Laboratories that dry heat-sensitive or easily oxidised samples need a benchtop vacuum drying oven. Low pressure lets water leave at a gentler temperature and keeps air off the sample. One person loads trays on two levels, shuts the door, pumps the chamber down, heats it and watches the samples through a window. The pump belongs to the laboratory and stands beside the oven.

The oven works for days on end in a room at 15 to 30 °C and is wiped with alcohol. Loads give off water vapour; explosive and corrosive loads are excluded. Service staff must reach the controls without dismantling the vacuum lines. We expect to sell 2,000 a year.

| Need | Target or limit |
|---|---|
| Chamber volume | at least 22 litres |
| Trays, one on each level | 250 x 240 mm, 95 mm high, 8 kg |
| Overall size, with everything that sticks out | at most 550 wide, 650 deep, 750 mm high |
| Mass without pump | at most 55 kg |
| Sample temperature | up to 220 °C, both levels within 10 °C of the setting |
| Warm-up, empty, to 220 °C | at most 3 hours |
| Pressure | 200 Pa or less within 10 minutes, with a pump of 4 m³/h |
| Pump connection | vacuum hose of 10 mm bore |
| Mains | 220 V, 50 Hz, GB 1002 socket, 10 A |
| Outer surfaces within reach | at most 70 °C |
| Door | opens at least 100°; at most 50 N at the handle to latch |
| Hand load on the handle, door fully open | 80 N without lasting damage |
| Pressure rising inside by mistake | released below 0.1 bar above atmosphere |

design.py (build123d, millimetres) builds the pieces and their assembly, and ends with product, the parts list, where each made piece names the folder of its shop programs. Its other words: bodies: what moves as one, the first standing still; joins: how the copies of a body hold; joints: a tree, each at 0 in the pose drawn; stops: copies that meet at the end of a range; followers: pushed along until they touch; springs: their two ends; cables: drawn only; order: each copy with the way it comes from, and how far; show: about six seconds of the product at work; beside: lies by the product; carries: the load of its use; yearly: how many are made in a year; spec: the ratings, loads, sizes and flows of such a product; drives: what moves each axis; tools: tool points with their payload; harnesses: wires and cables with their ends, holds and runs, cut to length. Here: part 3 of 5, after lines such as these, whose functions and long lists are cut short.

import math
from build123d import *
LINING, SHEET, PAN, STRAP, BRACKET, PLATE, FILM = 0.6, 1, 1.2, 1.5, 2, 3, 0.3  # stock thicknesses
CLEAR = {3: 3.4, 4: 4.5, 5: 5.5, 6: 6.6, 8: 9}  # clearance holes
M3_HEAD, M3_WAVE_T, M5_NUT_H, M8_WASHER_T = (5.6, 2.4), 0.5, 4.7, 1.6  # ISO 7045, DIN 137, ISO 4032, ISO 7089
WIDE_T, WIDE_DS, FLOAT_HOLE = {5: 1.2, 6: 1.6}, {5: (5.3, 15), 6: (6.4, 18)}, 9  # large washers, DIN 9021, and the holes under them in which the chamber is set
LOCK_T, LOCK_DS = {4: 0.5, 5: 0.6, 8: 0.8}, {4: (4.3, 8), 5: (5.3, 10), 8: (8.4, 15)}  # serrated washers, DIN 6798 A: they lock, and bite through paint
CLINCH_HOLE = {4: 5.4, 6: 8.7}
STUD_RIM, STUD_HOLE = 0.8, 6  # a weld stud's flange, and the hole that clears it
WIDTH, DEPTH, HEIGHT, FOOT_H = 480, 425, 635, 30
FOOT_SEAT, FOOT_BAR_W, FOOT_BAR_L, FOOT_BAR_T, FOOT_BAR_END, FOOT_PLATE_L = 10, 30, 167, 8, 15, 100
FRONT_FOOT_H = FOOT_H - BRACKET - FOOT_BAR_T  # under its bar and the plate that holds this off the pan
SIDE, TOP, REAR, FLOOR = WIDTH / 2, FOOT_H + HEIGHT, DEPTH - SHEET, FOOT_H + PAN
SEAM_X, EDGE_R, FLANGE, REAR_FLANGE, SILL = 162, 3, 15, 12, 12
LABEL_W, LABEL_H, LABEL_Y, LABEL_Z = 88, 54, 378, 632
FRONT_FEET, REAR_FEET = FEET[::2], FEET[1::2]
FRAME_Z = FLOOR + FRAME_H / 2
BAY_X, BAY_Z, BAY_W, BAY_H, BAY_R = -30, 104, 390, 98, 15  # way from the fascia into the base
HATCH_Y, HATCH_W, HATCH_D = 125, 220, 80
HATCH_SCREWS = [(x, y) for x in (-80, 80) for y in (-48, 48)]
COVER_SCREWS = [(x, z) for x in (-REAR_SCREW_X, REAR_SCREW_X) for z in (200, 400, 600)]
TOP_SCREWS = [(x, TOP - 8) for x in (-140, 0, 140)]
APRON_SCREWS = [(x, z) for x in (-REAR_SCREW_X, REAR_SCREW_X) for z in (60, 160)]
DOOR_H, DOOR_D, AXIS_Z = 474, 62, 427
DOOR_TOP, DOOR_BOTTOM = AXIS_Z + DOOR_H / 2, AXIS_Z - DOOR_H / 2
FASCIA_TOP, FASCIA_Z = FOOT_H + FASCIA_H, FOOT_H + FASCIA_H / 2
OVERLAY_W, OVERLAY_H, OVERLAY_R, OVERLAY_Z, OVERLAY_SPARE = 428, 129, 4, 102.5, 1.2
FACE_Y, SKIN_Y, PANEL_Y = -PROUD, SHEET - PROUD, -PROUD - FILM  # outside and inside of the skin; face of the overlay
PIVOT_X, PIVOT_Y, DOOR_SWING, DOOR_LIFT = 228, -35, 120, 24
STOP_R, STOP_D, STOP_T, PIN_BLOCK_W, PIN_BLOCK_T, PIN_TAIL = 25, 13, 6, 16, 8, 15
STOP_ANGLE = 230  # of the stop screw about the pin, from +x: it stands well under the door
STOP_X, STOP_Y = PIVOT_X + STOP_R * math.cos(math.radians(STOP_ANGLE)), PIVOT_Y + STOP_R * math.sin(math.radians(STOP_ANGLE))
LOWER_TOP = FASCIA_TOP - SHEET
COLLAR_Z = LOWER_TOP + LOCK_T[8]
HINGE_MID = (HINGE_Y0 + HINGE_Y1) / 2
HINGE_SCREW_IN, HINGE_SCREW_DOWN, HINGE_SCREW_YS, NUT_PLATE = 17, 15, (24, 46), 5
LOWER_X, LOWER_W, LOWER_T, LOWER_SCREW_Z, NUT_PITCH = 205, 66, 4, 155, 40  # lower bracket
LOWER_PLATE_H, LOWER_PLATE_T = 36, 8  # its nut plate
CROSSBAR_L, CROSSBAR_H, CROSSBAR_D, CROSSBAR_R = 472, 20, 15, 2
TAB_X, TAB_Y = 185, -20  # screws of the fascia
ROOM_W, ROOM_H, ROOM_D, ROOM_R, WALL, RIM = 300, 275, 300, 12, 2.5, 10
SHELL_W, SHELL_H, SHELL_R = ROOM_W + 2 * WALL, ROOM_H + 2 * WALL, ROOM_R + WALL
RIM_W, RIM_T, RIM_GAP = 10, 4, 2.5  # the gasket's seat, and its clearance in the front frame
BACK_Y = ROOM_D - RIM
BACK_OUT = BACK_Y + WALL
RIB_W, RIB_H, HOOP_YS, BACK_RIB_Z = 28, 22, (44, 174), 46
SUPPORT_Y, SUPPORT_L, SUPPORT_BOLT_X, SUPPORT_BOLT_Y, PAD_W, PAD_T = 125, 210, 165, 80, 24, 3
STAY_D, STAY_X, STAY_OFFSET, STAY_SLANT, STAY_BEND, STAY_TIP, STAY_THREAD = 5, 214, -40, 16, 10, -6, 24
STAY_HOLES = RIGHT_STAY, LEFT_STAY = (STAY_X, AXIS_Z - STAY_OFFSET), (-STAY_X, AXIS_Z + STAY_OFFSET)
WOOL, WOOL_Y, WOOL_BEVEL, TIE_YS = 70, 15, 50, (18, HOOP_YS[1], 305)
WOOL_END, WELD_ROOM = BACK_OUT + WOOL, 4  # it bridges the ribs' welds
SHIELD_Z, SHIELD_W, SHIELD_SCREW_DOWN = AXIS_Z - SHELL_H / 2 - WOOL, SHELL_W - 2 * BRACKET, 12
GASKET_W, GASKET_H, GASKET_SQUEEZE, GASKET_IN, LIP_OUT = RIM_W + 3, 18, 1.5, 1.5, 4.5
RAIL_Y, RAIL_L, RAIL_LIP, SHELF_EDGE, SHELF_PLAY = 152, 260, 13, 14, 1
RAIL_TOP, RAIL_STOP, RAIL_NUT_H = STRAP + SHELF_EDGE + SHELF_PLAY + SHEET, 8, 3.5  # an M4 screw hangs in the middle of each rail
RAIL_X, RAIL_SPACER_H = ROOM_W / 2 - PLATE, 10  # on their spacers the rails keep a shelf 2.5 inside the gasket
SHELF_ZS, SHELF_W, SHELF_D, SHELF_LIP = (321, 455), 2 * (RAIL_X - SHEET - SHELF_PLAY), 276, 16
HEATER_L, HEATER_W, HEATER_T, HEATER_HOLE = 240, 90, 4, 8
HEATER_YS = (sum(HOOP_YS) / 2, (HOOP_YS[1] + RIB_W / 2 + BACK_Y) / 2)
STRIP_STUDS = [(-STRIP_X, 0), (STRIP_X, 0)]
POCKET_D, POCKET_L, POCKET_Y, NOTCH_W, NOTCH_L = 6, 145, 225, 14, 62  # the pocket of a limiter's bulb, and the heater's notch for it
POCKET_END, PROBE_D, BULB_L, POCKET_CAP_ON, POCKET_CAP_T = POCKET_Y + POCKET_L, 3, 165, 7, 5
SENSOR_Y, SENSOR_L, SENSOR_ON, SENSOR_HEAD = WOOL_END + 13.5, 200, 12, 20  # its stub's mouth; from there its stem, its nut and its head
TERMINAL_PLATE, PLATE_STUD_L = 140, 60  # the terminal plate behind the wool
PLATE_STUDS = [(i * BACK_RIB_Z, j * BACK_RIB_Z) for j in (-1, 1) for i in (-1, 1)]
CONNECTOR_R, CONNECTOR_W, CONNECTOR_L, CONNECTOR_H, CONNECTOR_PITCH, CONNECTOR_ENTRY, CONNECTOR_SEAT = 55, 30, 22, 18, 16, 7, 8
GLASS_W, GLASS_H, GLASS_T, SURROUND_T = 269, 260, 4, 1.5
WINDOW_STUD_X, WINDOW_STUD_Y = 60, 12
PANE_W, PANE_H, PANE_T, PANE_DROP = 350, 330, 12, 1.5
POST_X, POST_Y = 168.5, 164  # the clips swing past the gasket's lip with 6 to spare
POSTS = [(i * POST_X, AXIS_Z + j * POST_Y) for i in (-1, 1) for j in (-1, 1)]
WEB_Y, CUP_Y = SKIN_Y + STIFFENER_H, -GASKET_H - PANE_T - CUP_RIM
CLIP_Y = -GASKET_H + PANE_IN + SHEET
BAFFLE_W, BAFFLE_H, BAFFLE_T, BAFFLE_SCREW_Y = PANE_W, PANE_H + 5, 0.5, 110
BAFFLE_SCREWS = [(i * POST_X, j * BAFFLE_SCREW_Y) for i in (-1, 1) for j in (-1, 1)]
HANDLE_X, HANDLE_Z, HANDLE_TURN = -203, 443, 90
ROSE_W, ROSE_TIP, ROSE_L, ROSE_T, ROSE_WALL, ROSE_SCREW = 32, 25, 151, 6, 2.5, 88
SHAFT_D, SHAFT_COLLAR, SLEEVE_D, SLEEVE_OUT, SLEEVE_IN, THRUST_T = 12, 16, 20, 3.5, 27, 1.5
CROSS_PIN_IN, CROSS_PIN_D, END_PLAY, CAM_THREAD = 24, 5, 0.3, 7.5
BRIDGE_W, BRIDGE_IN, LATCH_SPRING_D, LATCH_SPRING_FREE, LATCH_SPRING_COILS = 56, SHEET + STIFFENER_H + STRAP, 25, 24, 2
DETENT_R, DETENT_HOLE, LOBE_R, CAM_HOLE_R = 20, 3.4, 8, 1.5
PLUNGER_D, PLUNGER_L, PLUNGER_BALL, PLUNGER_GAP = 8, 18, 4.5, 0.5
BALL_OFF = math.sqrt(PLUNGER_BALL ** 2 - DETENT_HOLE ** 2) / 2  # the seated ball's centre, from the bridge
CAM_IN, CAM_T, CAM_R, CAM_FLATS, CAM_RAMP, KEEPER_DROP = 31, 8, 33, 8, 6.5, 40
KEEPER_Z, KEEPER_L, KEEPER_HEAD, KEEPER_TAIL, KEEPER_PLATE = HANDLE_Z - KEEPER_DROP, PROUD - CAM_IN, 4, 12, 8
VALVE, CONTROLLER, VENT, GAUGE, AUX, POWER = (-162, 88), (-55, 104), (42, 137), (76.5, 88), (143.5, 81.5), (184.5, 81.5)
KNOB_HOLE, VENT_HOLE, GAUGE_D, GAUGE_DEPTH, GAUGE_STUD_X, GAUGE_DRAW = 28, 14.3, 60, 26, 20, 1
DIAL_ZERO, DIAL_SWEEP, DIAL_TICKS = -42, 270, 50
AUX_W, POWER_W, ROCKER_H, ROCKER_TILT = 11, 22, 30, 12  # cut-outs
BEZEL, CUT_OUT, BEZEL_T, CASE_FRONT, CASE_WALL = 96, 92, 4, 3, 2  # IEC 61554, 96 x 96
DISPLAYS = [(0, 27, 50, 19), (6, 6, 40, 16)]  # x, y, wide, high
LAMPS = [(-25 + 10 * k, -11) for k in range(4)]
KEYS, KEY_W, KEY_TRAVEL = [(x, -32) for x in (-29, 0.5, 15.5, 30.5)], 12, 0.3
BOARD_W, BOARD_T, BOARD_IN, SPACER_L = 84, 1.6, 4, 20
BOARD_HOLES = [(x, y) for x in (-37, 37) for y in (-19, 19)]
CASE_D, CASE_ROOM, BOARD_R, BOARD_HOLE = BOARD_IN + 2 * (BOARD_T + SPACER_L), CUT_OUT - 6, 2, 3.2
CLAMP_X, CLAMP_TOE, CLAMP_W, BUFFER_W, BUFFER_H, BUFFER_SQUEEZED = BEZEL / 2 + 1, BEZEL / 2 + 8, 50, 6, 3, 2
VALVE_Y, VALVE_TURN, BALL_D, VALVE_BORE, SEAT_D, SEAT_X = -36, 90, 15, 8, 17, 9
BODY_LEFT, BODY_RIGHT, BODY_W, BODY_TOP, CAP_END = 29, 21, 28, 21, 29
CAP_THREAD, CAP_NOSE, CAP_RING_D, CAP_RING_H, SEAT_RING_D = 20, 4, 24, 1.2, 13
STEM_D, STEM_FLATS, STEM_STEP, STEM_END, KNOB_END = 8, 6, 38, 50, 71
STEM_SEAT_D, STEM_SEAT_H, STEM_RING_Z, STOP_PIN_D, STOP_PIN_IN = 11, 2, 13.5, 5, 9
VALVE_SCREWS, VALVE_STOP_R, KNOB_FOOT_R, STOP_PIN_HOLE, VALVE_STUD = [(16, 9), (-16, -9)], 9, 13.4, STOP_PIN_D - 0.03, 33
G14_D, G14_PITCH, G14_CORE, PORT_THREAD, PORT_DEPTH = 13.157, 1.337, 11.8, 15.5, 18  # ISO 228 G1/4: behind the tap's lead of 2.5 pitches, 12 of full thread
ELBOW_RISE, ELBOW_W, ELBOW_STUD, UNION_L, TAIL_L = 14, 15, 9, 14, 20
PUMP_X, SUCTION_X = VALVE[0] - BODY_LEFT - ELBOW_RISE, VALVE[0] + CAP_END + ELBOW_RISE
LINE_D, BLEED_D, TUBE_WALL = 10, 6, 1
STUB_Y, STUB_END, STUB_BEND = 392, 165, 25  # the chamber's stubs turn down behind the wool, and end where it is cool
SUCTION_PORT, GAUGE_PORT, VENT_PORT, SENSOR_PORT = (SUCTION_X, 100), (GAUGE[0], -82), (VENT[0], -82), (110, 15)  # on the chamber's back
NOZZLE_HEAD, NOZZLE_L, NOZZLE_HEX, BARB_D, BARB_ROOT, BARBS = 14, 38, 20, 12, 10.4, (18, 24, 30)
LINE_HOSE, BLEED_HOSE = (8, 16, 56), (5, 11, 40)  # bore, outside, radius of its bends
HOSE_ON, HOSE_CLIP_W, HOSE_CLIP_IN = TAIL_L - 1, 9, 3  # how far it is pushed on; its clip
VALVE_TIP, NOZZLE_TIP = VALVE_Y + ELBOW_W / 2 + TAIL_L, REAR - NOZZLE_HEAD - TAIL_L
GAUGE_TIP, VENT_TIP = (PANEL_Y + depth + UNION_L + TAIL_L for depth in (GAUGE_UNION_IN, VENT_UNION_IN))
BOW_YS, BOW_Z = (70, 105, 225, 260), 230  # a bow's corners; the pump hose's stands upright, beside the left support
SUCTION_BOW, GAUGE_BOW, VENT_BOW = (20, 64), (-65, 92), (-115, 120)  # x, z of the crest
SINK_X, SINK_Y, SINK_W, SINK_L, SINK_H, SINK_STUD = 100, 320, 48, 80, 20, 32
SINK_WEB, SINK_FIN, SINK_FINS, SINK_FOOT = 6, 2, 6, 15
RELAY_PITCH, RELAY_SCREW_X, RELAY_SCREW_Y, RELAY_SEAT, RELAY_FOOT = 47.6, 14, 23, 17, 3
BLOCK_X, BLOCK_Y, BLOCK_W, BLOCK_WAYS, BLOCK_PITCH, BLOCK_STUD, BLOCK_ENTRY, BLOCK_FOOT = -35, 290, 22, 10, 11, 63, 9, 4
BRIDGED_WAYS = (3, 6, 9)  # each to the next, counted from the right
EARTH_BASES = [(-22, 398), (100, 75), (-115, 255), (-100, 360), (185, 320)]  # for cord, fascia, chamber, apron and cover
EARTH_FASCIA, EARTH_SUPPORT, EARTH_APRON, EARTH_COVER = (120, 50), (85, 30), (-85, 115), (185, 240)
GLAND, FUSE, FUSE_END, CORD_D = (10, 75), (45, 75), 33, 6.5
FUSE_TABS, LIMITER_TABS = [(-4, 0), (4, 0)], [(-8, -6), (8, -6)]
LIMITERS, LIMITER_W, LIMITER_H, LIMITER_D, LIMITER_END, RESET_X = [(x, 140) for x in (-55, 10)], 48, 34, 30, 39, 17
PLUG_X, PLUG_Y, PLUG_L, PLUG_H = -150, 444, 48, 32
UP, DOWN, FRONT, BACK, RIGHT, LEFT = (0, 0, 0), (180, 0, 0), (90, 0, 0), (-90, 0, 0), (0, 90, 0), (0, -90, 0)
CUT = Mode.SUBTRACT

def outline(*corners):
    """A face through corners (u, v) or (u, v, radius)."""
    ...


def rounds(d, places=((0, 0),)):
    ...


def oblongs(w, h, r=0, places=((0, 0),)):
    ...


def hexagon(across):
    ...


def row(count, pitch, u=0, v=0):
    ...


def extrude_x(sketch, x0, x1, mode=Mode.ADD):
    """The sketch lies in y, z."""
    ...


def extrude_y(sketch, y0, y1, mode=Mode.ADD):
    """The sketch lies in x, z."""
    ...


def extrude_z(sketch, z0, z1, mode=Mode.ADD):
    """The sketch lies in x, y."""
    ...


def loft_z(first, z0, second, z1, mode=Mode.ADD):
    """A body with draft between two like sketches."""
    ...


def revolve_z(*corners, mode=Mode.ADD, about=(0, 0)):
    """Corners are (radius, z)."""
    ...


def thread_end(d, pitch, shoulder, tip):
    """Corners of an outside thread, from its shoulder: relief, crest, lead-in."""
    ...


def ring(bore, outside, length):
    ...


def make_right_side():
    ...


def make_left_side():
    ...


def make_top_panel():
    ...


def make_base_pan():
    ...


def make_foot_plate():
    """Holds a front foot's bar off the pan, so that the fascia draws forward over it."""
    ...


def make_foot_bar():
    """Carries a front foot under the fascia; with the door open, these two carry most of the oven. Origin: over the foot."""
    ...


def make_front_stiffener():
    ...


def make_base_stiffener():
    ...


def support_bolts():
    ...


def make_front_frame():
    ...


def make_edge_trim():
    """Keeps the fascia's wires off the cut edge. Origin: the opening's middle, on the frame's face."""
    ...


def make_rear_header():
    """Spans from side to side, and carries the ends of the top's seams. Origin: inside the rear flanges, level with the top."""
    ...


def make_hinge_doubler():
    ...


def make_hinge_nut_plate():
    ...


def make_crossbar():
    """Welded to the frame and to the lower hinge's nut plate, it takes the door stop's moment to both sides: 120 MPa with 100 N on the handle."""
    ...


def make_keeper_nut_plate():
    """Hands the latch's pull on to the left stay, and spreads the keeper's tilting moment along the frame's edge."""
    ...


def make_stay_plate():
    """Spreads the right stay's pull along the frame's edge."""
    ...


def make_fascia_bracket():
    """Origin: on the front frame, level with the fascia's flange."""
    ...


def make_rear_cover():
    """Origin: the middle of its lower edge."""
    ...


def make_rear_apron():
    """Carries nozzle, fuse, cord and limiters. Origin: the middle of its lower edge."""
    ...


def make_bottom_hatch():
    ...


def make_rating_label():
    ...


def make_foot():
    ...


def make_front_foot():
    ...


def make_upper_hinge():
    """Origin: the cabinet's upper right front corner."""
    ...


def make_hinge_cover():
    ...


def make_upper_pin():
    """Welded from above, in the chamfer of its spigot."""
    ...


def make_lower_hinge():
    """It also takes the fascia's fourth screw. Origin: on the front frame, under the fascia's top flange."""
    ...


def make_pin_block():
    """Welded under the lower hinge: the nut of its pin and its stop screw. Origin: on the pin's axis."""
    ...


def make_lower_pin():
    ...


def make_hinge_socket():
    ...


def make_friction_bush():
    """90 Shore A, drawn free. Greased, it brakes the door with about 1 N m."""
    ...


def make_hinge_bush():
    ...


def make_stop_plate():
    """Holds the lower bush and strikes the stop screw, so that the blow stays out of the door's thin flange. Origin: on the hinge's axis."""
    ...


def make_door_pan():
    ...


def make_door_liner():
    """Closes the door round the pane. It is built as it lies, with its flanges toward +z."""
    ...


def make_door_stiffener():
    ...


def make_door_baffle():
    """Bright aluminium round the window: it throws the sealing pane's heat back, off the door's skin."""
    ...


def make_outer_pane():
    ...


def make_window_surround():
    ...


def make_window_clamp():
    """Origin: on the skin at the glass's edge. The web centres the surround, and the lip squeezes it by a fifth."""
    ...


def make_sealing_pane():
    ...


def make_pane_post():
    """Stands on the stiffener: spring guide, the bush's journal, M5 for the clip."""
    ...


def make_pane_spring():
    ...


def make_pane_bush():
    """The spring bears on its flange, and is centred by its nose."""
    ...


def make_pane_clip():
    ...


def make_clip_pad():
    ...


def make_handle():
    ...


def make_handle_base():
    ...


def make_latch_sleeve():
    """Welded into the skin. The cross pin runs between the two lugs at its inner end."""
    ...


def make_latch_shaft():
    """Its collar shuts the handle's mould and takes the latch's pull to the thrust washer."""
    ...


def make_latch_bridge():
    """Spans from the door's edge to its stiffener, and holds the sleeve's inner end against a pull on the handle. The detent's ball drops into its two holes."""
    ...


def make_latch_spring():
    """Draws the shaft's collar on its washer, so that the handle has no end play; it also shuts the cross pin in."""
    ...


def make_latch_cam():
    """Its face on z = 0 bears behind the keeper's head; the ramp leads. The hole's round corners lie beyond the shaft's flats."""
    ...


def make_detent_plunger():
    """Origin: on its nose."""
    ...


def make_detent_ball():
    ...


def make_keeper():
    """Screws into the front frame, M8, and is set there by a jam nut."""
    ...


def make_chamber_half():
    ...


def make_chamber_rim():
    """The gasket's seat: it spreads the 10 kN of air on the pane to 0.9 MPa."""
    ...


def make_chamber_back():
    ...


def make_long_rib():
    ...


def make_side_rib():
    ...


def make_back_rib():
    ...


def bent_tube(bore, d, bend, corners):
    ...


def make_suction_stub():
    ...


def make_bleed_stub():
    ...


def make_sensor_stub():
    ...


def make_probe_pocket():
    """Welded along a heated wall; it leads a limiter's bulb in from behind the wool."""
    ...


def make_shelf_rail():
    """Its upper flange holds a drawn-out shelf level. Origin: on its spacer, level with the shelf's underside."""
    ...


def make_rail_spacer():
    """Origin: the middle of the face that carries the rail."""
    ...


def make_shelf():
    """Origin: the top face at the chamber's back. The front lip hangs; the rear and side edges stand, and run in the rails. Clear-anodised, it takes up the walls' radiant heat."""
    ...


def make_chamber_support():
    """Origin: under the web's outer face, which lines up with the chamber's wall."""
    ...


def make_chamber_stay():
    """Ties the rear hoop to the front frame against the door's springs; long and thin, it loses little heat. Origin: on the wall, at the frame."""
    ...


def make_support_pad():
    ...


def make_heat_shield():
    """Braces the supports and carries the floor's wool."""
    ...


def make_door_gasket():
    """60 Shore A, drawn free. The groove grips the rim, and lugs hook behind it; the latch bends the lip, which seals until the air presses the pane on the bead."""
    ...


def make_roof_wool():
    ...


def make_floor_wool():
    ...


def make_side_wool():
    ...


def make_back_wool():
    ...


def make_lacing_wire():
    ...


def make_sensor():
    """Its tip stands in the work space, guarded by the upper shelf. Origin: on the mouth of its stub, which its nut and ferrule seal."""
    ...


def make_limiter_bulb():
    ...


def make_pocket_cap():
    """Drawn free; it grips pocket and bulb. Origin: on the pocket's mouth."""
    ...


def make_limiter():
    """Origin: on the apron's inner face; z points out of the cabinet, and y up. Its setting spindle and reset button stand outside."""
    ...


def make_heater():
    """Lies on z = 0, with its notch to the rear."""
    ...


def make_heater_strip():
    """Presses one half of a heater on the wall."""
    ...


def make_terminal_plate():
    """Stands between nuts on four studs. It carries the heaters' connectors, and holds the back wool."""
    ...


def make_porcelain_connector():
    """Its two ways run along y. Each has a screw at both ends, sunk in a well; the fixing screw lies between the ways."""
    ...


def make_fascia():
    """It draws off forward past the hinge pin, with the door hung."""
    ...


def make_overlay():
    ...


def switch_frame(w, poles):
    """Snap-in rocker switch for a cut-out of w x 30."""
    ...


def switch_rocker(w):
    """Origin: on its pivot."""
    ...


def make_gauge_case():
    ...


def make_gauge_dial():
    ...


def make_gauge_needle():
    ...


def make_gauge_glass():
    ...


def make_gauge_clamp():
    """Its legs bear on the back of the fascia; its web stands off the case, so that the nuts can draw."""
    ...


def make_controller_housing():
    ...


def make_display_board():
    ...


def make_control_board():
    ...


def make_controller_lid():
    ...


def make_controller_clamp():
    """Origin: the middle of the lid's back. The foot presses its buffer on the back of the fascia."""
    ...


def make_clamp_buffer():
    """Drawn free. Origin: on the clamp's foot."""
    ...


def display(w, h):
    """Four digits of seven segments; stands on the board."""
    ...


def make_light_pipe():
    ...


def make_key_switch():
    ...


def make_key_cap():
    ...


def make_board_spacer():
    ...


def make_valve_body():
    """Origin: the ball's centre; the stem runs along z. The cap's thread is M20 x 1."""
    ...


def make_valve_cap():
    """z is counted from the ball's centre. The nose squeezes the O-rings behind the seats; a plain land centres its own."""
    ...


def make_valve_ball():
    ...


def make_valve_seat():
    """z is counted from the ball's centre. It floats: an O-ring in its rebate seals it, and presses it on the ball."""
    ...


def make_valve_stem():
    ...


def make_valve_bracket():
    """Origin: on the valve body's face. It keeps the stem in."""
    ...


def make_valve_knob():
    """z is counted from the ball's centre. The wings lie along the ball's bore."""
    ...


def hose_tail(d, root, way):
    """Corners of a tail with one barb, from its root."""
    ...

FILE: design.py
def make_pump_nozzle():
    """Barb of 12 for vacuum hose of 10 bore; M14 x 1.5 through the apron; inside, a tail for the hose from the valve."""
    barbs = [p for z in BARBS for p in ((BARB_ROOT / 2, z - 2), (BARB_ROOT / 2, z), (BARB_D / 2, z), (BARB_D / 2, z + 0.5))]
    with BuildPart() as part:
        extrude_z(hexagon(NOZZLE_HEX), -NOZZLE_HEAD, 0)
        revolve_z((0, 0), *thread_end(14, 1.5, 0, 12), (BARB_ROOT / 2, 12), *barbs, (5, NOZZLE_L), (0, NOZZLE_L))
        revolve_z(*hose_tail(LINE_D, -NOZZLE_HEAD, -1))
        Hole(VALVE_BORE / 2)
    return part.part


def make_valve_elbow():
    """Origin: where its legs cross. The hose tail runs along +y, the G1/4 stud along -z."""
    with BuildPart() as part:
        Box(ELBOW_W, ELBOW_W, ELBOW_W)
        fillet(part.edges(), 0.8)
        revolve(outline(*hose_tail(LINE_D, ELBOW_W / 2, 1)), Axis.Y)
        extrude_z(rounds(G14_D), -ELBOW_RISE - ELBOW_STUD, 0)
        extrude_z(hexagon(17), -ELBOW_RISE, 4 - ELBOW_RISE)
        extrude_z(rounds(VALVE_BORE), -ELBOW_RISE - ELBOW_STUD, VALVE_BORE / 2 + 0.5, CUT)
        extrude_y(rounds(VALVE_BORE - 0.1), 0, ELBOW_W / 2 + TAIL_L, CUT)
    return part.part


def make_female_union():
    """M14 x 1.5 inside, to a hose tail of 6."""
    with BuildPart() as part:
        extrude_z(hexagon(19), -UNION_L, 0)
        revolve_z(*hose_tail(BLEED_D, -UNION_L, -1))
        extrude_z(rounds(14), -10, 0, CUT)
        Hole(BLEED_D / 2 - TUBE_WALL)
    return part.part


def hose_way(x, tip, z, crest):
    """From a tail behind the fascia, through its bow, and up onto the chamber's stub."""
    bow = [(u, y, v) for y, (u, v) in zip(BOW_YS, ((x, z), crest, crest, (x, crest[1])))]
    return [(x, tip - HOSE_ON, z), *bow, (x, STUB_Y, crest[1]), (x, STUB_Y, STUB_END + HOSE_ON)]


def make_suction_hose():
    """The hoses are drawn where they lie, with their ends not yet stretched."""
    return bent_tube(*LINE_HOSE, hose_way(SUCTION_X, VALVE_TIP, VALVE[1], SUCTION_BOW))


def make_gauge_hose():
    return bent_tube(*BLEED_HOSE, hose_way(GAUGE[0], GAUGE_TIP, GAUGE[1], GAUGE_BOW))


def make_vent_hose():
    return bent_tube(*BLEED_HOSE, hose_way(VENT[0], VENT_TIP, VENT[1], VENT_BOW))


def make_pump_hose():
    (rise, fall), low = BOW_YS[1:3], VALVE[1]
    way = [(VALVE_TIP - HOSE_ON, low), (rise, low), (rise, BOW_Z), (fall, BOW_Z), (fall, low), (NOZZLE_TIP + HOSE_ON, low)]
    return bent_tube(*LINE_HOSE, [(PUMP_X, y, z) for y, z in way])


def hose_clip(d):
    """A spring band with an ear at each end."""
    r, band = d / 2 - 0.2, 0.8
    with BuildPart() as part:
        extrude_z(rounds(2 * (r + band)), 0, HOSE_CLIP_W)
        with BuildSketch(Plane.XY.offset(2)), PolarLocations(r + 2.5, 2, 65, 100):
            Rectangle(5, band)
        extrude(amount=HOSE_CLIP_W - 4)
        Hole(r)
    return part.part


# ---------------------------------------------------------------- electrics
def sink_profile():
    """Corners of the extrusion: the relay's seat on top, fins down, a foot on each side."""
    half, pitch = SINK_W / 2, (SINK_W - SINK_FIN) / (SINK_FINS - 1)
    gaps = [(k * pitch + SINK_FIN - half, (k + 1) * pitch - half) for k in range(SINK_FINS - 1)]
    comb = [corner for a, b in gaps for corner in ((a, 0), (a, SINK_H - SINK_WEB), (b, SINK_H - SINK_WEB), (b, 0))]
    side = [(half + SINK_FOOT, 0), (half + SINK_FOOT, PLATE), (half, PLATE), (half, SINK_H)]
    return [*comb, *side, *[(-x, z) for x, z in reversed(side)]]


def make_heat_sink():
    with BuildPart() as part:
        extrude_y(outline(*sink_profile()), -SINK_L / 2, SINK_L / 2)
        with GridLocations(0, RELAY_PITCH, 1, 2):
            Hole(4 / 2)
        with GridLocations(2 * SINK_STUD, 0, 2, 1):
            Hole(CLEAR[4] / 2)
    return part.part


def make_relay():
    """Load terminals toward -y, input toward +y."""
    ends, terminals = [(0, -RELAY_PITCH / 2), (0, RELAY_PITCH / 2)], [p for y in (-RELAY_SCREW_Y, RELAY_SCREW_Y) for p in row(2, 2 * RELAY_SCREW_X, 0, y)]
    with BuildPart() as part:
        extrude_z(oblongs(45, 58, 2), 0, 23)
        extrude_z(oblongs(10, 12, 1, ends), RELAY_FOOT, 23, CUT)
        extrude_z(rounds(CLEAR[4], ends), 0, RELAY_FOOT, CUT)
        extrude_z(oblongs(12, 14, 1, terminals), RELAY_SEAT, 23, CUT)
        extrude_z(rounds(4, terminals), RELAY_SEAT, RELAY_SEAT + 1)
        extrude_z(rounds(8, terminals), RELAY_SEAT + 1, RELAY_SEAT + 4)
    return part.part


def make_terminal_block():
    """Each way has an entry and a screw at the front and at the rear."""
    with BuildPart() as part:
        extrude_z(oblongs(2 * BLOCK_STUD + 12, BLOCK_W, 2), 0, BLOCK_FOOT)
        extrude_z(oblongs(BLOCK_WAYS * BLOCK_PITCH + 2, BLOCK_W), BLOCK_FOOT, 18)
        extrude_z(oblongs(BLOCK_PITCH + 6, 3, 1, [((BLOCK_WAYS / 2 - way) * BLOCK_PITCH, 0) for way in BRIDGED_WAYS]), 18, 20)
        for side in (-1, 1):
            extrude_z(rounds(5.5, row(BLOCK_WAYS, BLOCK_PITCH, 0, side * BLOCK_W / 4)), 14, 18, CUT)
            extrude_y(rounds(5, row(BLOCK_WAYS, BLOCK_PITCH, 0, BLOCK_ENTRY)), side * (BLOCK_W / 2 - 2), side * BLOCK_W / 2, CUT)
        extrude_z(rounds(CLEAR[4], row(2, 2 * BLOCK_STUD)), 0, BLOCK_FOOT, CUT)
    return part.part


def make_fuse_holder():
    with BuildPart() as part:
        revolve_z((0, 12), (6, 12, 1), (6, 3), (8, 3), (8, 0), (6, 0), (6, -10), (5, -10), (5, -26), (0, -26))
        extrude_z(oblongs(0.5, 4.8, places=FUSE_TABS), -FUSE_END, -26)
    return part.part


def make_gland():
    with BuildPart() as part:
        revolve_z((0, -8), (8, -8), (8, 0), (7.6, 0), (7.6, 5.5), (10.6, 5.5), (10.6, 19), (7.6, 25), (0, 25))
        extrude_z(hexagon(19), 0, 3.5)
        Hole(CORD_D / 2)
    return part.part


def make_mains_plug():
    """GB 1002, three flat pins, 10 A. Origin: where the cord leaves."""
    with BuildPart() as part:
        revolve_z((0, 0), (4.5, 0), (6, 22), (0, 22))
        loft_z(oblongs(15, 15, 6), 22, oblongs(PLUG_H, PLUG_H, 10), PLUG_L - 8)
        extrude_z(oblongs(PLUG_H, PLUG_H, 10), PLUG_L - 8, PLUG_L)
        extrude_z(oblongs(6.3, 1.5, places=[(-10.3, 0)]), PLUG_L, PLUG_L + 21)
        with BuildSketch(Plane.XY.offset(PLUG_L)):
            with PolarLocations(7.9, 2, -60, 240):
                Rectangle(1.5, 6.3)
        extrude(amount=18)
    return part.part


def make_tie_mount():
    with BuildPart() as part:
        extrude_z(oblongs(20, 20, 2), 0, 2)
        extrude_z(oblongs(8, 10), 2, 6)
        extrude_x(oblongs(5.5, 2.2, places=[(0, 3.1)]), -4, 4, CUT)
    return part.part


# ---------------------------------------------------------------- standard parts
def screw(d, length, head_d, head_h):
    """Pan or button head."""
    with BuildPart() as part:
        revolve_z((0, -length), (d / 2, -length), (d / 2, 0), (head_d / 2, 0), (head_d / 2, head_h, 0.6 * head_h), (0, head_h))
        for w, h in ((d, d / 5), (d / 5, d)):
            extrude_z(oblongs(w, h), head_h / 2, head_h, CUT)
    return part.part


def cap_screw(d, length, head_d, key):
    with BuildPart() as part:
        revolve_z((0, -length), (d / 2, -length), (d / 2, 0), (head_d / 2, 0), (head_d / 2, d), (0, d))
        extrude_z(hexagon(key), d / 2, d, CUT)
    return part.part


def nut(d, across, high):
    with BuildPart() as part:
        extrude_z(hexagon(across), 0, high)
        Hole(d / 2)
    return part.part


def dome_nut(d, across, hex_high, high, deep):
    r = 0.95 * across / 2
    with BuildPart() as part:
        extrude_z(hexagon(across), 0, hex_high)
        revolve_z((0, hex_high), (r, hex_high), (r, high, r - 0.2), (0, high))
        extrude_z(rounds(d), 0, deep, CUT)
    return part.part


def clinch_nut(d, body, high):
    shank = CLINCH_HOLE[d]
    with BuildPart() as part:
        revolve_z((d / 2, -0.9), (shank / 2, -0.9), (shank / 2, 0), (body / 2, 0), (body / 2, high), (d / 2, high))
    return part.part


def lock_washer(d):
    return ring(*LOCK_DS[d], LOCK_T[d])  # pressed flat and without its teeth


def wide_washer(d):
    return ring(*WIDE_DS[d], WIDE_T[d])


def flange_nut(d, across, high, flange):
    with BuildPart() as part:
        extrude_z(rounds(flange), 0, 1)
        extrude_z(hexagon(across), 1, high)
        Hole(d / 2)
    return part.part


def spring_pin(d, length):
    with BuildPart() as part:
        add(ring(0.6 * d, d, length))
        extrude_x(oblongs(0.3, 2 * length), 0, d, CUT)
    return part.part


def rod(d, length):
    with BuildPart() as part:
        extrude_z(rounds(d), 0, length)
    return part.part


def weld_stud(d, length):
    rim = d / 2 + 0.75
    with BuildPart() as part:
        revolve_z((0, 0), (rim, 0), (rim, STUD_RIM), (d / 2, STUD_RIM), (d / 2, length), (0, length))
    return part.part


def o_ring(bore, cord):
    with BuildPart() as part:
        Torus((bore + cord) / 2, cord / 2)
    return part.part


# ---------------------------------------------------------------- places
def at(x, y, z, way=UP, turn=0):
    """The piece's z points that way, and it is turned about it."""
    return Location((x, y, z), way) * Rot(0, 0, turn)


def on_panel(control, x=0, y=0, out=0, way=UP):
    """From a control's centre on the overlay."""
    return at(control[0], PANEL_Y, control[1], FRONT) * at(x, y, out, way)


def on_valve(x=0, y=0, out=0, way=UP):
    return at(VALVE[0], VALVE_Y, VALVE[1], FRONT) * at(x, y, out, way)


def on_latch(y=0, out=0, way=UP):
    return at(HANDLE_X, FACE_Y, HANDLE_Z, FRONT) * at(0, y, out, way)


def on_wall(wall, x=0, y=0, out=0):
    """On the outside of the chamber: 0 roof, 1 right, 2 floor, 3 left."""
    return Location((0, 0, AXIS_Z), (0, 90 * wall, 0)) * Pos(x, y, out + (SHELL_W if wall % 2 else SHELL_H) / 2)


def on_heaters(out, *places):
    """On each of the eight heaters, at that height over its wall."""
    return [on_wall(wall, x, middle + y, out) for wall in WALLS for middle in HEATER_YS for x, y in places or [(0, 0)]]


def on_connector(wall, x=0, y=0, out=0):
    """On the terminal plate, from the middle of a wall's connector; -y points to that wall."""
    return Location((0, WOOL_END + SHEET, AXIS_Z), (0, 90 * wall, 0)) * at(0, 0, CONNECTOR_R, BACK) * Pos(x, y, out)


def on_limiter(place, x=0, y=0, out=0):
    return at(place[0], REAR, place[1], BACK, 180) * Pos(x, y, out)


def in_pocket(wall, y):
    return on_wall(wall, 0, y, POCKET_D / 2) * Rot(*BACK)


def on_sensor(y):
    return at(SENSOR_PORT[0], y, AXIS_Z + SENSOR_PORT[1], BACK)


def on_tail(x, tip, z, way=1):
    """A hose's clip, on a tail that points along y."""
    return at(x, tip - way * (HOSE_ON - HOSE_CLIP_IN), z, (-90 * way, 0, 0), 90 + 90 * way)


def on_stub(port):
    """A hose's clip, with its ears to the rear."""
    return at(port[0], STUB_Y, STUB_END + HOSE_ON - HOSE_CLIP_IN - HOSE_CLIP_W)


def placed(piece, places):
    return [place * piece for place in places]


WALLS, SIDE_WALLS, BOTH = range(4), (1, 3), (-1, 1)
LIMITED_WALLS = (3, 2)  # one of each heater circuit
RAILS = [at(i * RAIL_X, RAIL_Y, z - STRAP, UP, 90 + 90 * i) for z in SHELF_ZS for i in BOTH]
WINDOW_CLAMPS = [at(0, SKIN_Y, AXIS_Z, BACK, 90 * k) * Pos(0, (GLASS_W if k % 2 else GLASS_H) / 2) for k in range(4)]
WINDOW_STUDS = [clamp * Pos(i * WINDOW_STUD_X, WINDOW_STUD_Y) for clamp in WINDOW_CLAMPS for i in BOTH]
FASCIA_BRACKETS = [at(-TAB_X, 0, FOOT_H + SHEET), at(TAB_X, 0, FOOT_H + SHEET), at(-TAB_X, 0, FASCIA_TOP - SHEET, (0, 180, 0))]
HATCH_SEATS = [at(x, HATCH_Y + y, FOOT_H - LINING, DOWN) for x, y in HATCH_SCREWS]
HINGE_SEATS = [*[at(SIDE - HINGE_SCREW_IN, y, TOP + PLATE) for y in HINGE_SCREW_YS], at(SIDE + PLATE, HINGE_MID, TOP - HINGE_SCREW_DOWN, RIGHT),
               *[at(x, -LOWER_T, z, FRONT) for x, z in row(2, NUT_PITCH, LOWER_X, LOWER_SCREW_Z)]]
EARTH_STUDS = [at(EARTH_FASCIA[0], SKIN_Y, EARTH_FASCIA[1], BACK), at(-SHIELD_W / 2, SUPPORT_Y + EARTH_SUPPORT[0], FLOOR + EARTH_SUPPORT[1], RIGHT),
               *[at(x, REAR, z, FRONT) for x, z in (EARTH_APRON, EARTH_COVER)]]
EARTH_SEATS = [*[at(x, y, FLOOR) for x, y in EARTH_BASES], *[place * Pos(0, 0, STUD_RIM) for place in EARTH_STUDS]]  # five in the base; fascia, chamber, apron, cover

if __name__ == "__main__":
    stud, m4_nut, m4_flange_nut, m14_nut = weld_stud(4, 12), nut(4, 7, 3.2), flange_nut(4, 7, 4.6, 10), nut(14, 21, 7)
    m4_screw, m4_clinch_nut, tapping_screw = screw(4, 8, 8, 3.1), clinch_nut(4, 7.9, 2), screw(4.2, 9.5, 8, 3.5)
    assembly = Compound(children=[
        at(0, 0, FOOT_H) * make_base_pan(),  # Base pan-1
        at(0, SUPPORT_Y + SUPPORT_BOLT_Y, FOOT_H - SILL) * make_base_stiffener(),  # Base stiffener-1
        at(0, SUPPORT_Y - SUPPORT_BOLT_Y, FOOT_H - SILL) * make_front_stiffener(),  # Front stiffener-1
        *placed(make_foot_plate(), [at(x, y + FOOT_BAR_L - FOOT_BAR_END - FOOT_PLATE_L / 2, FOOT_H - BRACKET) for x, y in FRONT_FEET]),  # Foot plate
        *placed(make_foot_bar(), [at(x, y, FRONT_FOOT_H) for x, y in FRONT_FEET]),  # Foot bar
        at(0, 0, FRAME_Z, FRONT) * make_front_frame(),  # Front frame-1
        at(SIDE, 0, FOOT_H) * make_right_side(),  # Right side-1
        at(-SIDE, 0, FOOT_H) * make_left_side(),  # Left side-1
        at(0, 0, TOP) * make_top_panel(),  # Top panel-1

        at(0, REAR - SHEET, TOP) * make_rear_header(),  # Rear header-1
        at(SIDE, 0, TOP) * make_hinge_doubler(),  # Hinge doubler-1
        at(LOWER_X, PAN, LOWER_SCREW_Z, BACK) * make_hinge_nut_plate(),  # Hinge nut plate-1
        at(0, PAN + CROSSBAR_D / 2, LOWER_SCREW_Z + (LOWER_PLATE_H + CROSSBAR_H) / 2) * make_crossbar(),  # Crossbar-1
        at(HANDLE_X, PAN, KEEPER_Z, BACK) * make_keeper_nut_plate(),  # Keeper nut plate-1
        at(RIGHT_STAY[0], PAN, RIGHT_STAY[1], BACK) * make_stay_plate(),  # Stay plate-1
        at(BAY_X, 0, BAY_Z, FRONT) * make_edge_trim(),  # Edge trim-1
        *placed(make_fascia_bracket(), FASCIA_BRACKETS),  # Fascia bracket
        *placed(m4_clinch_nut, [place * Pos(0, TAB_Y, BRACKET) for place in FASCIA_BRACKETS]),  # Fascia nut
        at(0, REAR, FASCIA_TOP) * make_rear_cover(),  # Rear cover-1
        at(0, REAR, FOOT_H) * make_rear_apron(),  # Rear apron-1
        at(0, HATCH_Y, FOOT_H - LINING) * make_bottom_hatch(),  # Bottom hatch-1
        *placed(tapping_screw, [at(x, REAR + LINING, z, BACK) for x, z in COVER_SCREWS + TOP_SCREWS]),  # Cover screw
        *placed(tapping_screw, [at(x, DEPTH, z, BACK) for x, z in APRON_SCREWS]),  # Apron screw
        *placed(lock_washer(4), HATCH_SEATS),  # Hatch washer
        *placed(tapping_screw, [place * Pos(0, 0, LOCK_T[4]) for place in HATCH_SEATS]),  # Hatch screw
        at(SIDE, LABEL_Y, LABEL_Z) * make_rating_label(),  # Rating label-1
        *placed(make_foot(), [at(x, y, FOOT_H) for x, y in REAR_FEET]),  # Foot
        *placed(make_front_foot(), [at(x, y, FRONT_FOOT_H) for x, y in FRONT_FEET]),  # Front foot
        *placed(clinch_nut(6, 11, 4), [at(x, y, FLOOR) for x, y in REAR_FEET]),  # Foot nut
        *placed(screw(6, 16, 12, 4.6), [at(x, y, high - FOOT_SEAT, DOWN) for feet, high in ((FRONT_FEET, FRONT_FOOT_H), (REAR_FEET, FOOT_H)) for x, y in feet]),  # Foot screw

        at(SIDE, 0, TOP) * make_upper_hinge(),  # Upper hinge-1
        at(PIVOT_X, PIVOT_Y, TOP) * make_upper_pin(),  # Upper pin-1
        at(SIDE, 0, TOP) * make_hinge_cover(),  # Hinge cover-1
        *placed(lock_washer(5), HINGE_SEATS),  # Hinge washer
        *placed(screw(5, 12, 9.5, 2.75), [place * Pos(0, 0, LOCK_T[5]) for place in HINGE_SEATS]),  # Hinge screw
        at(LOWER_X, 0, LOWER_TOP) * make_lower_hinge(),  # Lower hinge-1
        at(PIVOT_X, PIVOT_Y, LOWER_TOP - LOWER_T - PIN_BLOCK_T, UP, STOP_ANGLE - 270) * make_pin_block(),  # Pin block-1
        at(STOP_X, STOP_Y, LOWER_TOP) * ring(8.4, 16, M8_WASHER_T),  # Stop washer-1
        *placed(lock_washer(8), [at(PIVOT_X, PIVOT_Y, LOWER_TOP), at(STOP_X, STOP_Y, LOWER_TOP + M8_WASHER_T)]),  # Pin washer
        at(PIVOT_X, PIVOT_Y, COLLAR_Z) * make_lower_pin(),  # Lower pin-1
        at(STOP_X, STOP_Y, COLLAR_Z + M8_WASHER_T) * cap_screw(8, 16, STOP_D, 6),  # Stop screw-1

        at(0, FACE_Y, AXIS_Z, FRONT) * make_door_pan(),  # Door pan-1
        at(0, FACE_Y + DOOR_D, AXIS_Z, FRONT) * make_door_liner(),  # Door liner-1
        *placed(make_door_stiffener(), [at(i * POST_X, SKIN_Y, AXIS_Z, BACK, 90) for i in BOTH]),  # Door stiffener
        at(0, WEB_Y, AXIS_Z, BACK) * make_door_baffle(),  # Door baffle-1
        *placed(tapping_screw, [at(x, WEB_Y + BAFFLE_T, AXIS_Z + z, BACK) for x, z in BAFFLE_SCREWS]),  # Baffle screw
        at(PIVOT_X, PIVOT_Y, DOOR_TOP - SHEET, DOWN) * make_hinge_socket(),  # Hinge socket-1
        at(PIVOT_X, PIVOT_Y, DOOR_BOTTOM - STOP_T) * make_stop_plate(),  # Stop plate-1
        at(PIVOT_X, PIVOT_Y, DOOR_BOTTOM - STOP_T, DOWN) * make_hinge_bush(),  # Hinge bush-1
        at(PIVOT_X, PIVOT_Y, DOOR_TOP - SHEET, DOWN) * make_friction_bush(),  # Friction bush-1
        at(0, SKIN_Y, AXIS_Z, BACK) * make_window_surround(),  # Window surround-1
        at(0, SKIN_Y + SURROUND_T, AXIS_Z, BACK) * make_outer_pane(),  # Outer pane-1
        *placed(make_window_clamp(), WINDOW_CLAMPS),  # Window clamp
        *placed(stud, WINDOW_STUDS),  # Window stud
        *placed(m4_flange_nut, [place * Pos(0, 0, SHEET) for place in WINDOW_STUDS]),  # Window nut
        at(0, -GASKET_H, AXIS_Z - PANE_DROP, FRONT) * make_sealing_pane(),  # Sealing pane-1
        *placed(make_pane_post(), [at(x, WEB_Y, z, BACK) for x, z in POSTS]),  # Pane post
        *placed(make_pane_spring(), [at(x, WEB_Y, z, BACK) for x, z in POSTS]),  # Pane spring
        *placed(make_pane_bush(), [at(x, CUP_Y, z, BACK) for x, z in POSTS]),  # Pane bush
        *placed(make_clip_pad(), [at(x, CLIP_Y, z, FRONT) for x, z in POSTS]),  # Clip pad
        *placed(make_pane_clip(), [at(x, CLIP_Y, z, BACK) for x, z in POSTS]),  # Pane clip
        *placed(nut(5, 8, 5.1), [at(x, CLIP_Y + BRACKET, z, BACK) for x, z in POSTS]),  # Clip nut

        on_latch() * make_handle(),  # Handle-1
        on_latch() * make_handle_base(),  # Handle base-1
        on_latch(-ROSE_SCREW, ROSE_T / 2) * m4_screw,  # Handle screw-1
        on_latch(-ROSE_SCREW, -SHEET, DOWN) * m4_clinch_nut,  # Handle nut-1
        on_latch() * make_latch_sleeve(),  # Latch sleeve-1
        on_latch() * make_latch_shaft(),  # Latch shaft-1
        on_latch() * make_latch_bridge(),  # Latch bridge-1
        on_latch(0, SLEEVE_OUT) * ring(SHAFT_D, 24, THRUST_T),  # Thrust washer-1
        on_latch(0, -CAM_IN) * make_latch_spring(),  # Latch spring-1
        on_latch(0, -CROSS_PIN_IN, RIGHT) * Pos(0, 0, -SLEEVE_D / 2) * spring_pin(CROSS_PIN_D, SLEEVE_D),  # Cross pin-1
        on_latch(0, -CAM_IN) * make_latch_cam(),  # Latch cam-1
        on_latch(DETENT_R, -BRIDGE_IN - PLUNGER_GAP) * make_detent_plunger(),  # Detent plunger-1
        on_latch(DETENT_R, -BRIDGE_IN - BALL_OFF) * make_detent_ball(),  # Detent ball-1
        on_latch(0, -CAM_IN - CAM_T, DOWN) * wide_washer(5),  # Cam washer-1
        on_latch(0, -CAM_IN - CAM_T - WIDE_T[5], DOWN) * lock_washer(5),  # Cam lock washer-1
        on_latch(0, -CAM_IN - CAM_T - WIDE_T[5] - LOCK_T[5], DOWN) * screw(5, 8, 9.5, 3.7),  # Cam screw-1
        at(HANDLE_X, 0, KEEPER_Z, FRONT) * make_keeper(),  # Keeper-1
        at(HANDLE_X, 0, KEEPER_Z, FRONT) * nut(8, 13, 4),  # Keeper nut-1

        *placed(make_chamber_half(), [at(0, RIM_T - RIM, AXIS_Z, way) for way in (UP, (0, 180, 0))]),  # Chamber half
        at(0, RIM_T - RIM, AXIS_Z, FRONT) * make_chamber_rim(),  # Chamber rim-1
        at(0, BACK_OUT, AXIS_Z, FRONT) * make_chamber_back(),  # Chamber back-1
        *placed(make_long_rib(), [on_wall(wall, 0, y) for wall in (0, 2) for y in HOOP_YS]),  # Long rib
        *placed(make_side_rib(), [on_wall(wall, 0, y) for wall in (1, 3) for y in HOOP_YS]),  # Side rib
        *placed(make_back_rib(), [at(0, BACK_OUT, AXIS_Z + j * BACK_RIB_Z, BACK) for j in BOTH]),  # Back rib
        at(SUCTION_PORT[0], BACK_Y, AXIS_Z + SUCTION_PORT[1]) * make_suction_stub(),  # Suction stub-1
        *placed(make_bleed_stub(), [at(x, BACK_Y, AXIS_Z + z) for x, z in (GAUGE_PORT, VENT_PORT)]),  # Bleed stub
        on_sensor(BACK_Y) * make_sensor_stub(),  # Sensor stub-1
        *placed(make_probe_pocket(), [in_pocket(wall, POCKET_Y) for wall in LIMITED_WALLS]),  # Probe pocket
        *placed(make_shelf_rail(), RAILS),  # Shelf rail
        *placed(make_rail_spacer(), [place * Pos(0, 0, (STRAP + SHELF_EDGE + SHELF_PLAY) / 2) for place in RAILS]),  # Rail spacer
        *placed(nut(4, 9, RAIL_NUT_H), [place * Pos(RAIL_STOP, 0, RAIL_TOP) for place in RAILS]),  # Rail nut
        *placed(make_shelf(), [at(0, BACK_Y, z) for z in SHELF_ZS]),  # Shelf
        *placed(cap_screw(4, 12, 7, 3), [place * Pos(RAIL_STOP, 0, RAIL_TOP + RAIL_NUT_H) for place in RAILS]),  # Shelf stop
        at(0, 0, AXIS_Z, FRONT) * make_door_gasket(),  # Door gasket-1
        *placed(make_chamber_support(), [at(i * SHELL_W / 2, SUPPORT_Y, FLOOR + PAD_T, UP, 90 - 90 * i) for i in BOTH]),  # Chamber support
        *placed(make_support_pad(), [at(i * SUPPORT_BOLT_X, SUPPORT_Y, FLOOR) for i in BOTH]),  # Support pad
        *placed(nut(6, 11, 5), [at(x, y, FLOOR + PAD_T + BRACKET, UP, 30) for x, y in support_bolts()]),  # Support nut
        *placed(wide_washer(6), [at(x, y, FOOT_H, DOWN) for x, y in support_bolts()]),  # Support washer
        *placed(screw(6, 16, 12, 4.6), [at(x, y, FOOT_H - WIDE_T[6], DOWN) for x, y in support_bolts()]),  # Support screw
        *placed(make_chamber_stay(), [on_wall(wall, STAY_OFFSET) for wall in SIDE_WALLS]),  # Chamber stay
        *placed(flange_nut(5, 8, 5, 11.8), [at(x, PAN + plate, z, BACK) for (x, z), plate in zip(STAY_HOLES, (PLATE, KEEPER_PLATE))]),  # Stay nut
        *placed(wide_washer(5), [at(x, 0, z, FRONT) for x, z in STAY_HOLES]),  # Stay washer
        *placed(dome_nut(5, 8, 4, 10, 6), [at(x, -WIDE_T[5], z, FRONT) for x, z in STAY_HOLES]),  # Dome nut
        at(0, SUPPORT_Y, SHIELD_Z) * make_heat_shield(),  # Heat shield-1
        *placed(m4_screw, [at(i * (SHIELD_W / 2 - LINING), SUPPORT_Y + j * SUPPORT_BOLT_Y, SHIELD_Z - SHIELD_SCREW_DOWN, (0, -90 * i, 0)) for i in BOTH for j in BOTH]),  # Shield screw
        *placed(m4_nut, [at(i * SHELL_W / 2, SUPPORT_Y + j * SUPPORT_BOLT_Y, SHIELD_Z - SHIELD_SCREW_DOWN, (0, 90 * i, 0)) for i in BOTH for j in BOTH]),  # Shield nut
        on_sensor(SENSOR_Y) * make_sensor(),  # Sensor-1
        *placed(make_limiter_bulb(), [in_pocket(wall, POCKET_Y) for wall in LIMITED_WALLS]),  # Limiter bulb
        *placed(make_pocket_cap(), [in_pocket(wall, POCKET_END) for wall in LIMITED_WALLS]),  # Pocket cap
        *placed(make_limiter(), [on_limiter(place) for place in LIMITERS]),  # Limiter
        *placed(nut(10, 16, 5), [on_limiter(place, out=SHEET) * Rot(0, 0, 30) for place in LIMITERS]),  # Limiter nut
        on_wall(0) * make_roof_wool(),  # Roof wool-1
        on_wall(2) * make_floor_wool(),  # Floor wool-1
        *placed(make_side_wool(), [on_wall(wall) for wall in SIDE_WALLS]),  # Side wool
        at(0, BACK_OUT, AXIS_Z, FRONT) * make_back_wool(),  # Back wool-1
        *placed(make_lacing_wire(), [at(0, y, AXIS_Z, FRONT) for y in TIE_YS]),  # Lacing wire

        *placed(make_heater(), on_heaters(0)),  # Heater
        *placed(make_heater_strip(), on_heaters(HEATER_T, *STRIP_STUDS)),  # Heater strip
        *placed(stud, on_heaters(0, *STRIP_STUDS)),  # Strip stud
        *placed(m4_nut, on_heaters(HEATER_T + SHEET, *STRIP_STUDS)),  # Strip nut
        *placed(weld_stud(5, PLATE_STUD_L), [at(x, BACK_OUT + RIB_H, AXIS_Z + z, BACK) for x, z in PLATE_STUDS]),  # Plate stud
        *placed(nut(5, 8, M5_NUT_H), [at(x, y, AXIS_Z + z, way) for y, way in ((WOOL_END, FRONT), (WOOL_END + SHEET, BACK)) for x, z in PLATE_STUDS]),  # Plate nut
        at(0, WOOL_END, AXIS_Z, BACK) * make_terminal_plate(),  # Terminal plate-1
        *placed(make_porcelain_connector(), [on_connector(wall) for wall in WALLS]),  # Porcelain connector
        *placed(screw(2.9, 13, 5.5, 2.4), [on_connector(wall, out=CONNECTOR_SEAT) for wall in WALLS]),  # Connector screw

        at(0, FACE_Y, FASCIA_Z, FRONT) * make_fascia(),  # Fascia-1
        at(0, FACE_Y, OVERLAY_Z, FRONT) * make_overlay(),  # Overlay-1
        *placed(m4_screw, [at(i * TAB_X, TAB_Y, z, way) for z, way in ((FOOT_H, DOWN), (FASCIA_TOP, UP)) for i in BOTH]),  # Fascia screw
        on_panel(POWER) * switch_frame(POWER_W, 2),  # Power switch-1
        on_panel(POWER, out=-1, way=(ROCKER_TILT, 0, 0)) * switch_rocker(POWER_W),  # Power rocker-1
        on_panel(AUX) * switch_frame(AUX_W, 1),  # Auxiliary switch-1
        on_panel(AUX, out=-1, way=(-ROCKER_TILT, 0, 0)) * switch_rocker(AUX_W),  # Auxiliary rocker-1
        on_panel(GAUGE) * make_gauge_case(),  # Gauge case-1
        on_panel(GAUGE, out=-1) * make_gauge_dial(),  # Gauge dial-1
        on_panel(GAUGE, way=(0, 0, DIAL_ZERO)) * make_gauge_needle(),  # Gauge needle-1
        on_panel(GAUGE, out=2.5) * make_gauge_glass(),  # Gauge glass-1
        at(GAUGE[0], SKIN_Y, GAUGE[1], BACK) * make_gauge_clamp(),  # Gauge clamp-1
        *placed(nut(4, 7, 5), [on_panel(GAUGE, i * GAUGE_STUD_X, 0, -GAUGE_DEPTH - GAUGE_DRAW - STRAP, DOWN) for i in BOTH]),  # Gauge nut

        on_panel(CONTROLLER) * make_controller_housing(),  # Controller housing-1
        *placed(ring(3, 4, -4), [on_panel(CONTROLLER, x, y, -BOARD_IN, DOWN) for x, y in BOARD_HOLES]),  # Board insert
        *placed(make_light_pipe(), [on_panel(CONTROLLER, x, y, BEZEL_T - 0.2) for x, y in LAMPS]),  # Light pipe
        on_panel(CONTROLLER, out=-BOARD_IN - BOARD_T) * make_display_board(),  # Display board-1
        on_panel(CONTROLLER, *DISPLAYS[0][:2], -BOARD_IN) * display(*DISPLAYS[0][2:]),  # Upper display-1
        on_panel(CONTROLLER, *DISPLAYS[1][:2], -BOARD_IN) * display(*DISPLAYS[1][2:]),  # Lower display-1
        *placed(make_key_switch(), [on_panel(CONTROLLER, x, y, -BOARD_IN) for x, y in KEYS]),  # Key switch
        on_panel(CONTROLLER, *KEYS[0], -BOARD_IN) * make_key_cap(),  # Set key-1
        *placed(make_key_cap(), [on_panel(CONTROLLER, x, y, -BOARD_IN) for x, y in KEYS[1:]]),  # Arrow key
        *placed(make_board_spacer(), [on_panel(CONTROLLER, x, y, out, DOWN) for out in (-BOARD_IN - BOARD_T, SPACER_L - CASE_D) for x, y in BOARD_HOLES]),  # Board spacer
        on_panel(CONTROLLER, out=SPACER_L + BOARD_T - CASE_D, way=(0, 180, 0)) * make_control_board(),  # Control board-1
        on_panel(CONTROLLER, out=-CASE_D - CASE_WALL) * make_controller_lid(),  # Controller lid-1
        *placed(make_controller_clamp(), [on_panel(CONTROLLER, out=-CASE_D - CASE_WALL, way=(0, 0, turn)) for turn in (0, 180)]),  # Controller clamp
        *placed(make_clamp_buffer(), [on_panel(CONTROLLER, -i * (CLAMP_TOE - BUFFER_W / 2), 0, -FILM - SHEET - BUFFER_SQUEEZED) for i in BOTH]),  # Clamp buffer
        *placed(screw(3, 10, *M3_HEAD), [on_panel(CONTROLLER, x, y, -CASE_D - CASE_WALL - STRAP, DOWN) for x, y in BOARD_HOLES]),  # Lid screw

        on_valve() * make_valve_body(),  # Valve body-1
        on_valve(way=RIGHT) * make_valve_cap(),  # Valve cap-1
        on_valve(BODY_RIGHT - CAP_RING_H / 2, way=RIGHT) * o_ring(CAP_THREAD, 1.5),  # Cap O ring-1
        *placed(make_valve_seat(), [on_valve(way=LEFT), on_valve(way=RIGHT)]),  # Valve seat
        *placed(o_ring(SEAT_RING_D, 1.5), [on_valve(i * (SEAT_X - CAP_RING_H / 2), way=RIGHT) for i in BOTH]),  # Seat O ring
        on_valve() * make_valve_ball(),  # Valve ball-1
        on_valve() * make_valve_stem(),  # Valve stem-1
        on_valve(out=STEM_RING_Z) * o_ring(5.5, 1.5),  # Stem O ring-1
        on_valve(0, -VALVE_STOP_R, BODY_TOP - STOP_PIN_IN) * rod(STOP_PIN_D, 16),  # Valve stop pin-1
        on_valve(out=BODY_TOP) * make_valve_bracket(),  # Valve bracket-1
        *placed(m4_screw, [on_valve(x, y, BODY_TOP + BRACKET) for x, y in VALVE_SCREWS]),  # Valve screw
        *placed(stud, [at(VALVE[0], SKIN_Y, VALVE[1] + j * VALVE_STUD, BACK) for j in BOTH]),  # Valve stud
        *placed(m4_flange_nut, [at(VALVE[0], SKIN_Y + BRACKET, VALVE[1] + j * VALVE_STUD, BACK) for j in BOTH]),  # Valve nut
        on_valve() * make_valve_knob(),  # Valve knob-1
        on_valve(out=STEM_END + 6) * ring(3.2, 7, M3_WAVE_T),  # Knob washer-1
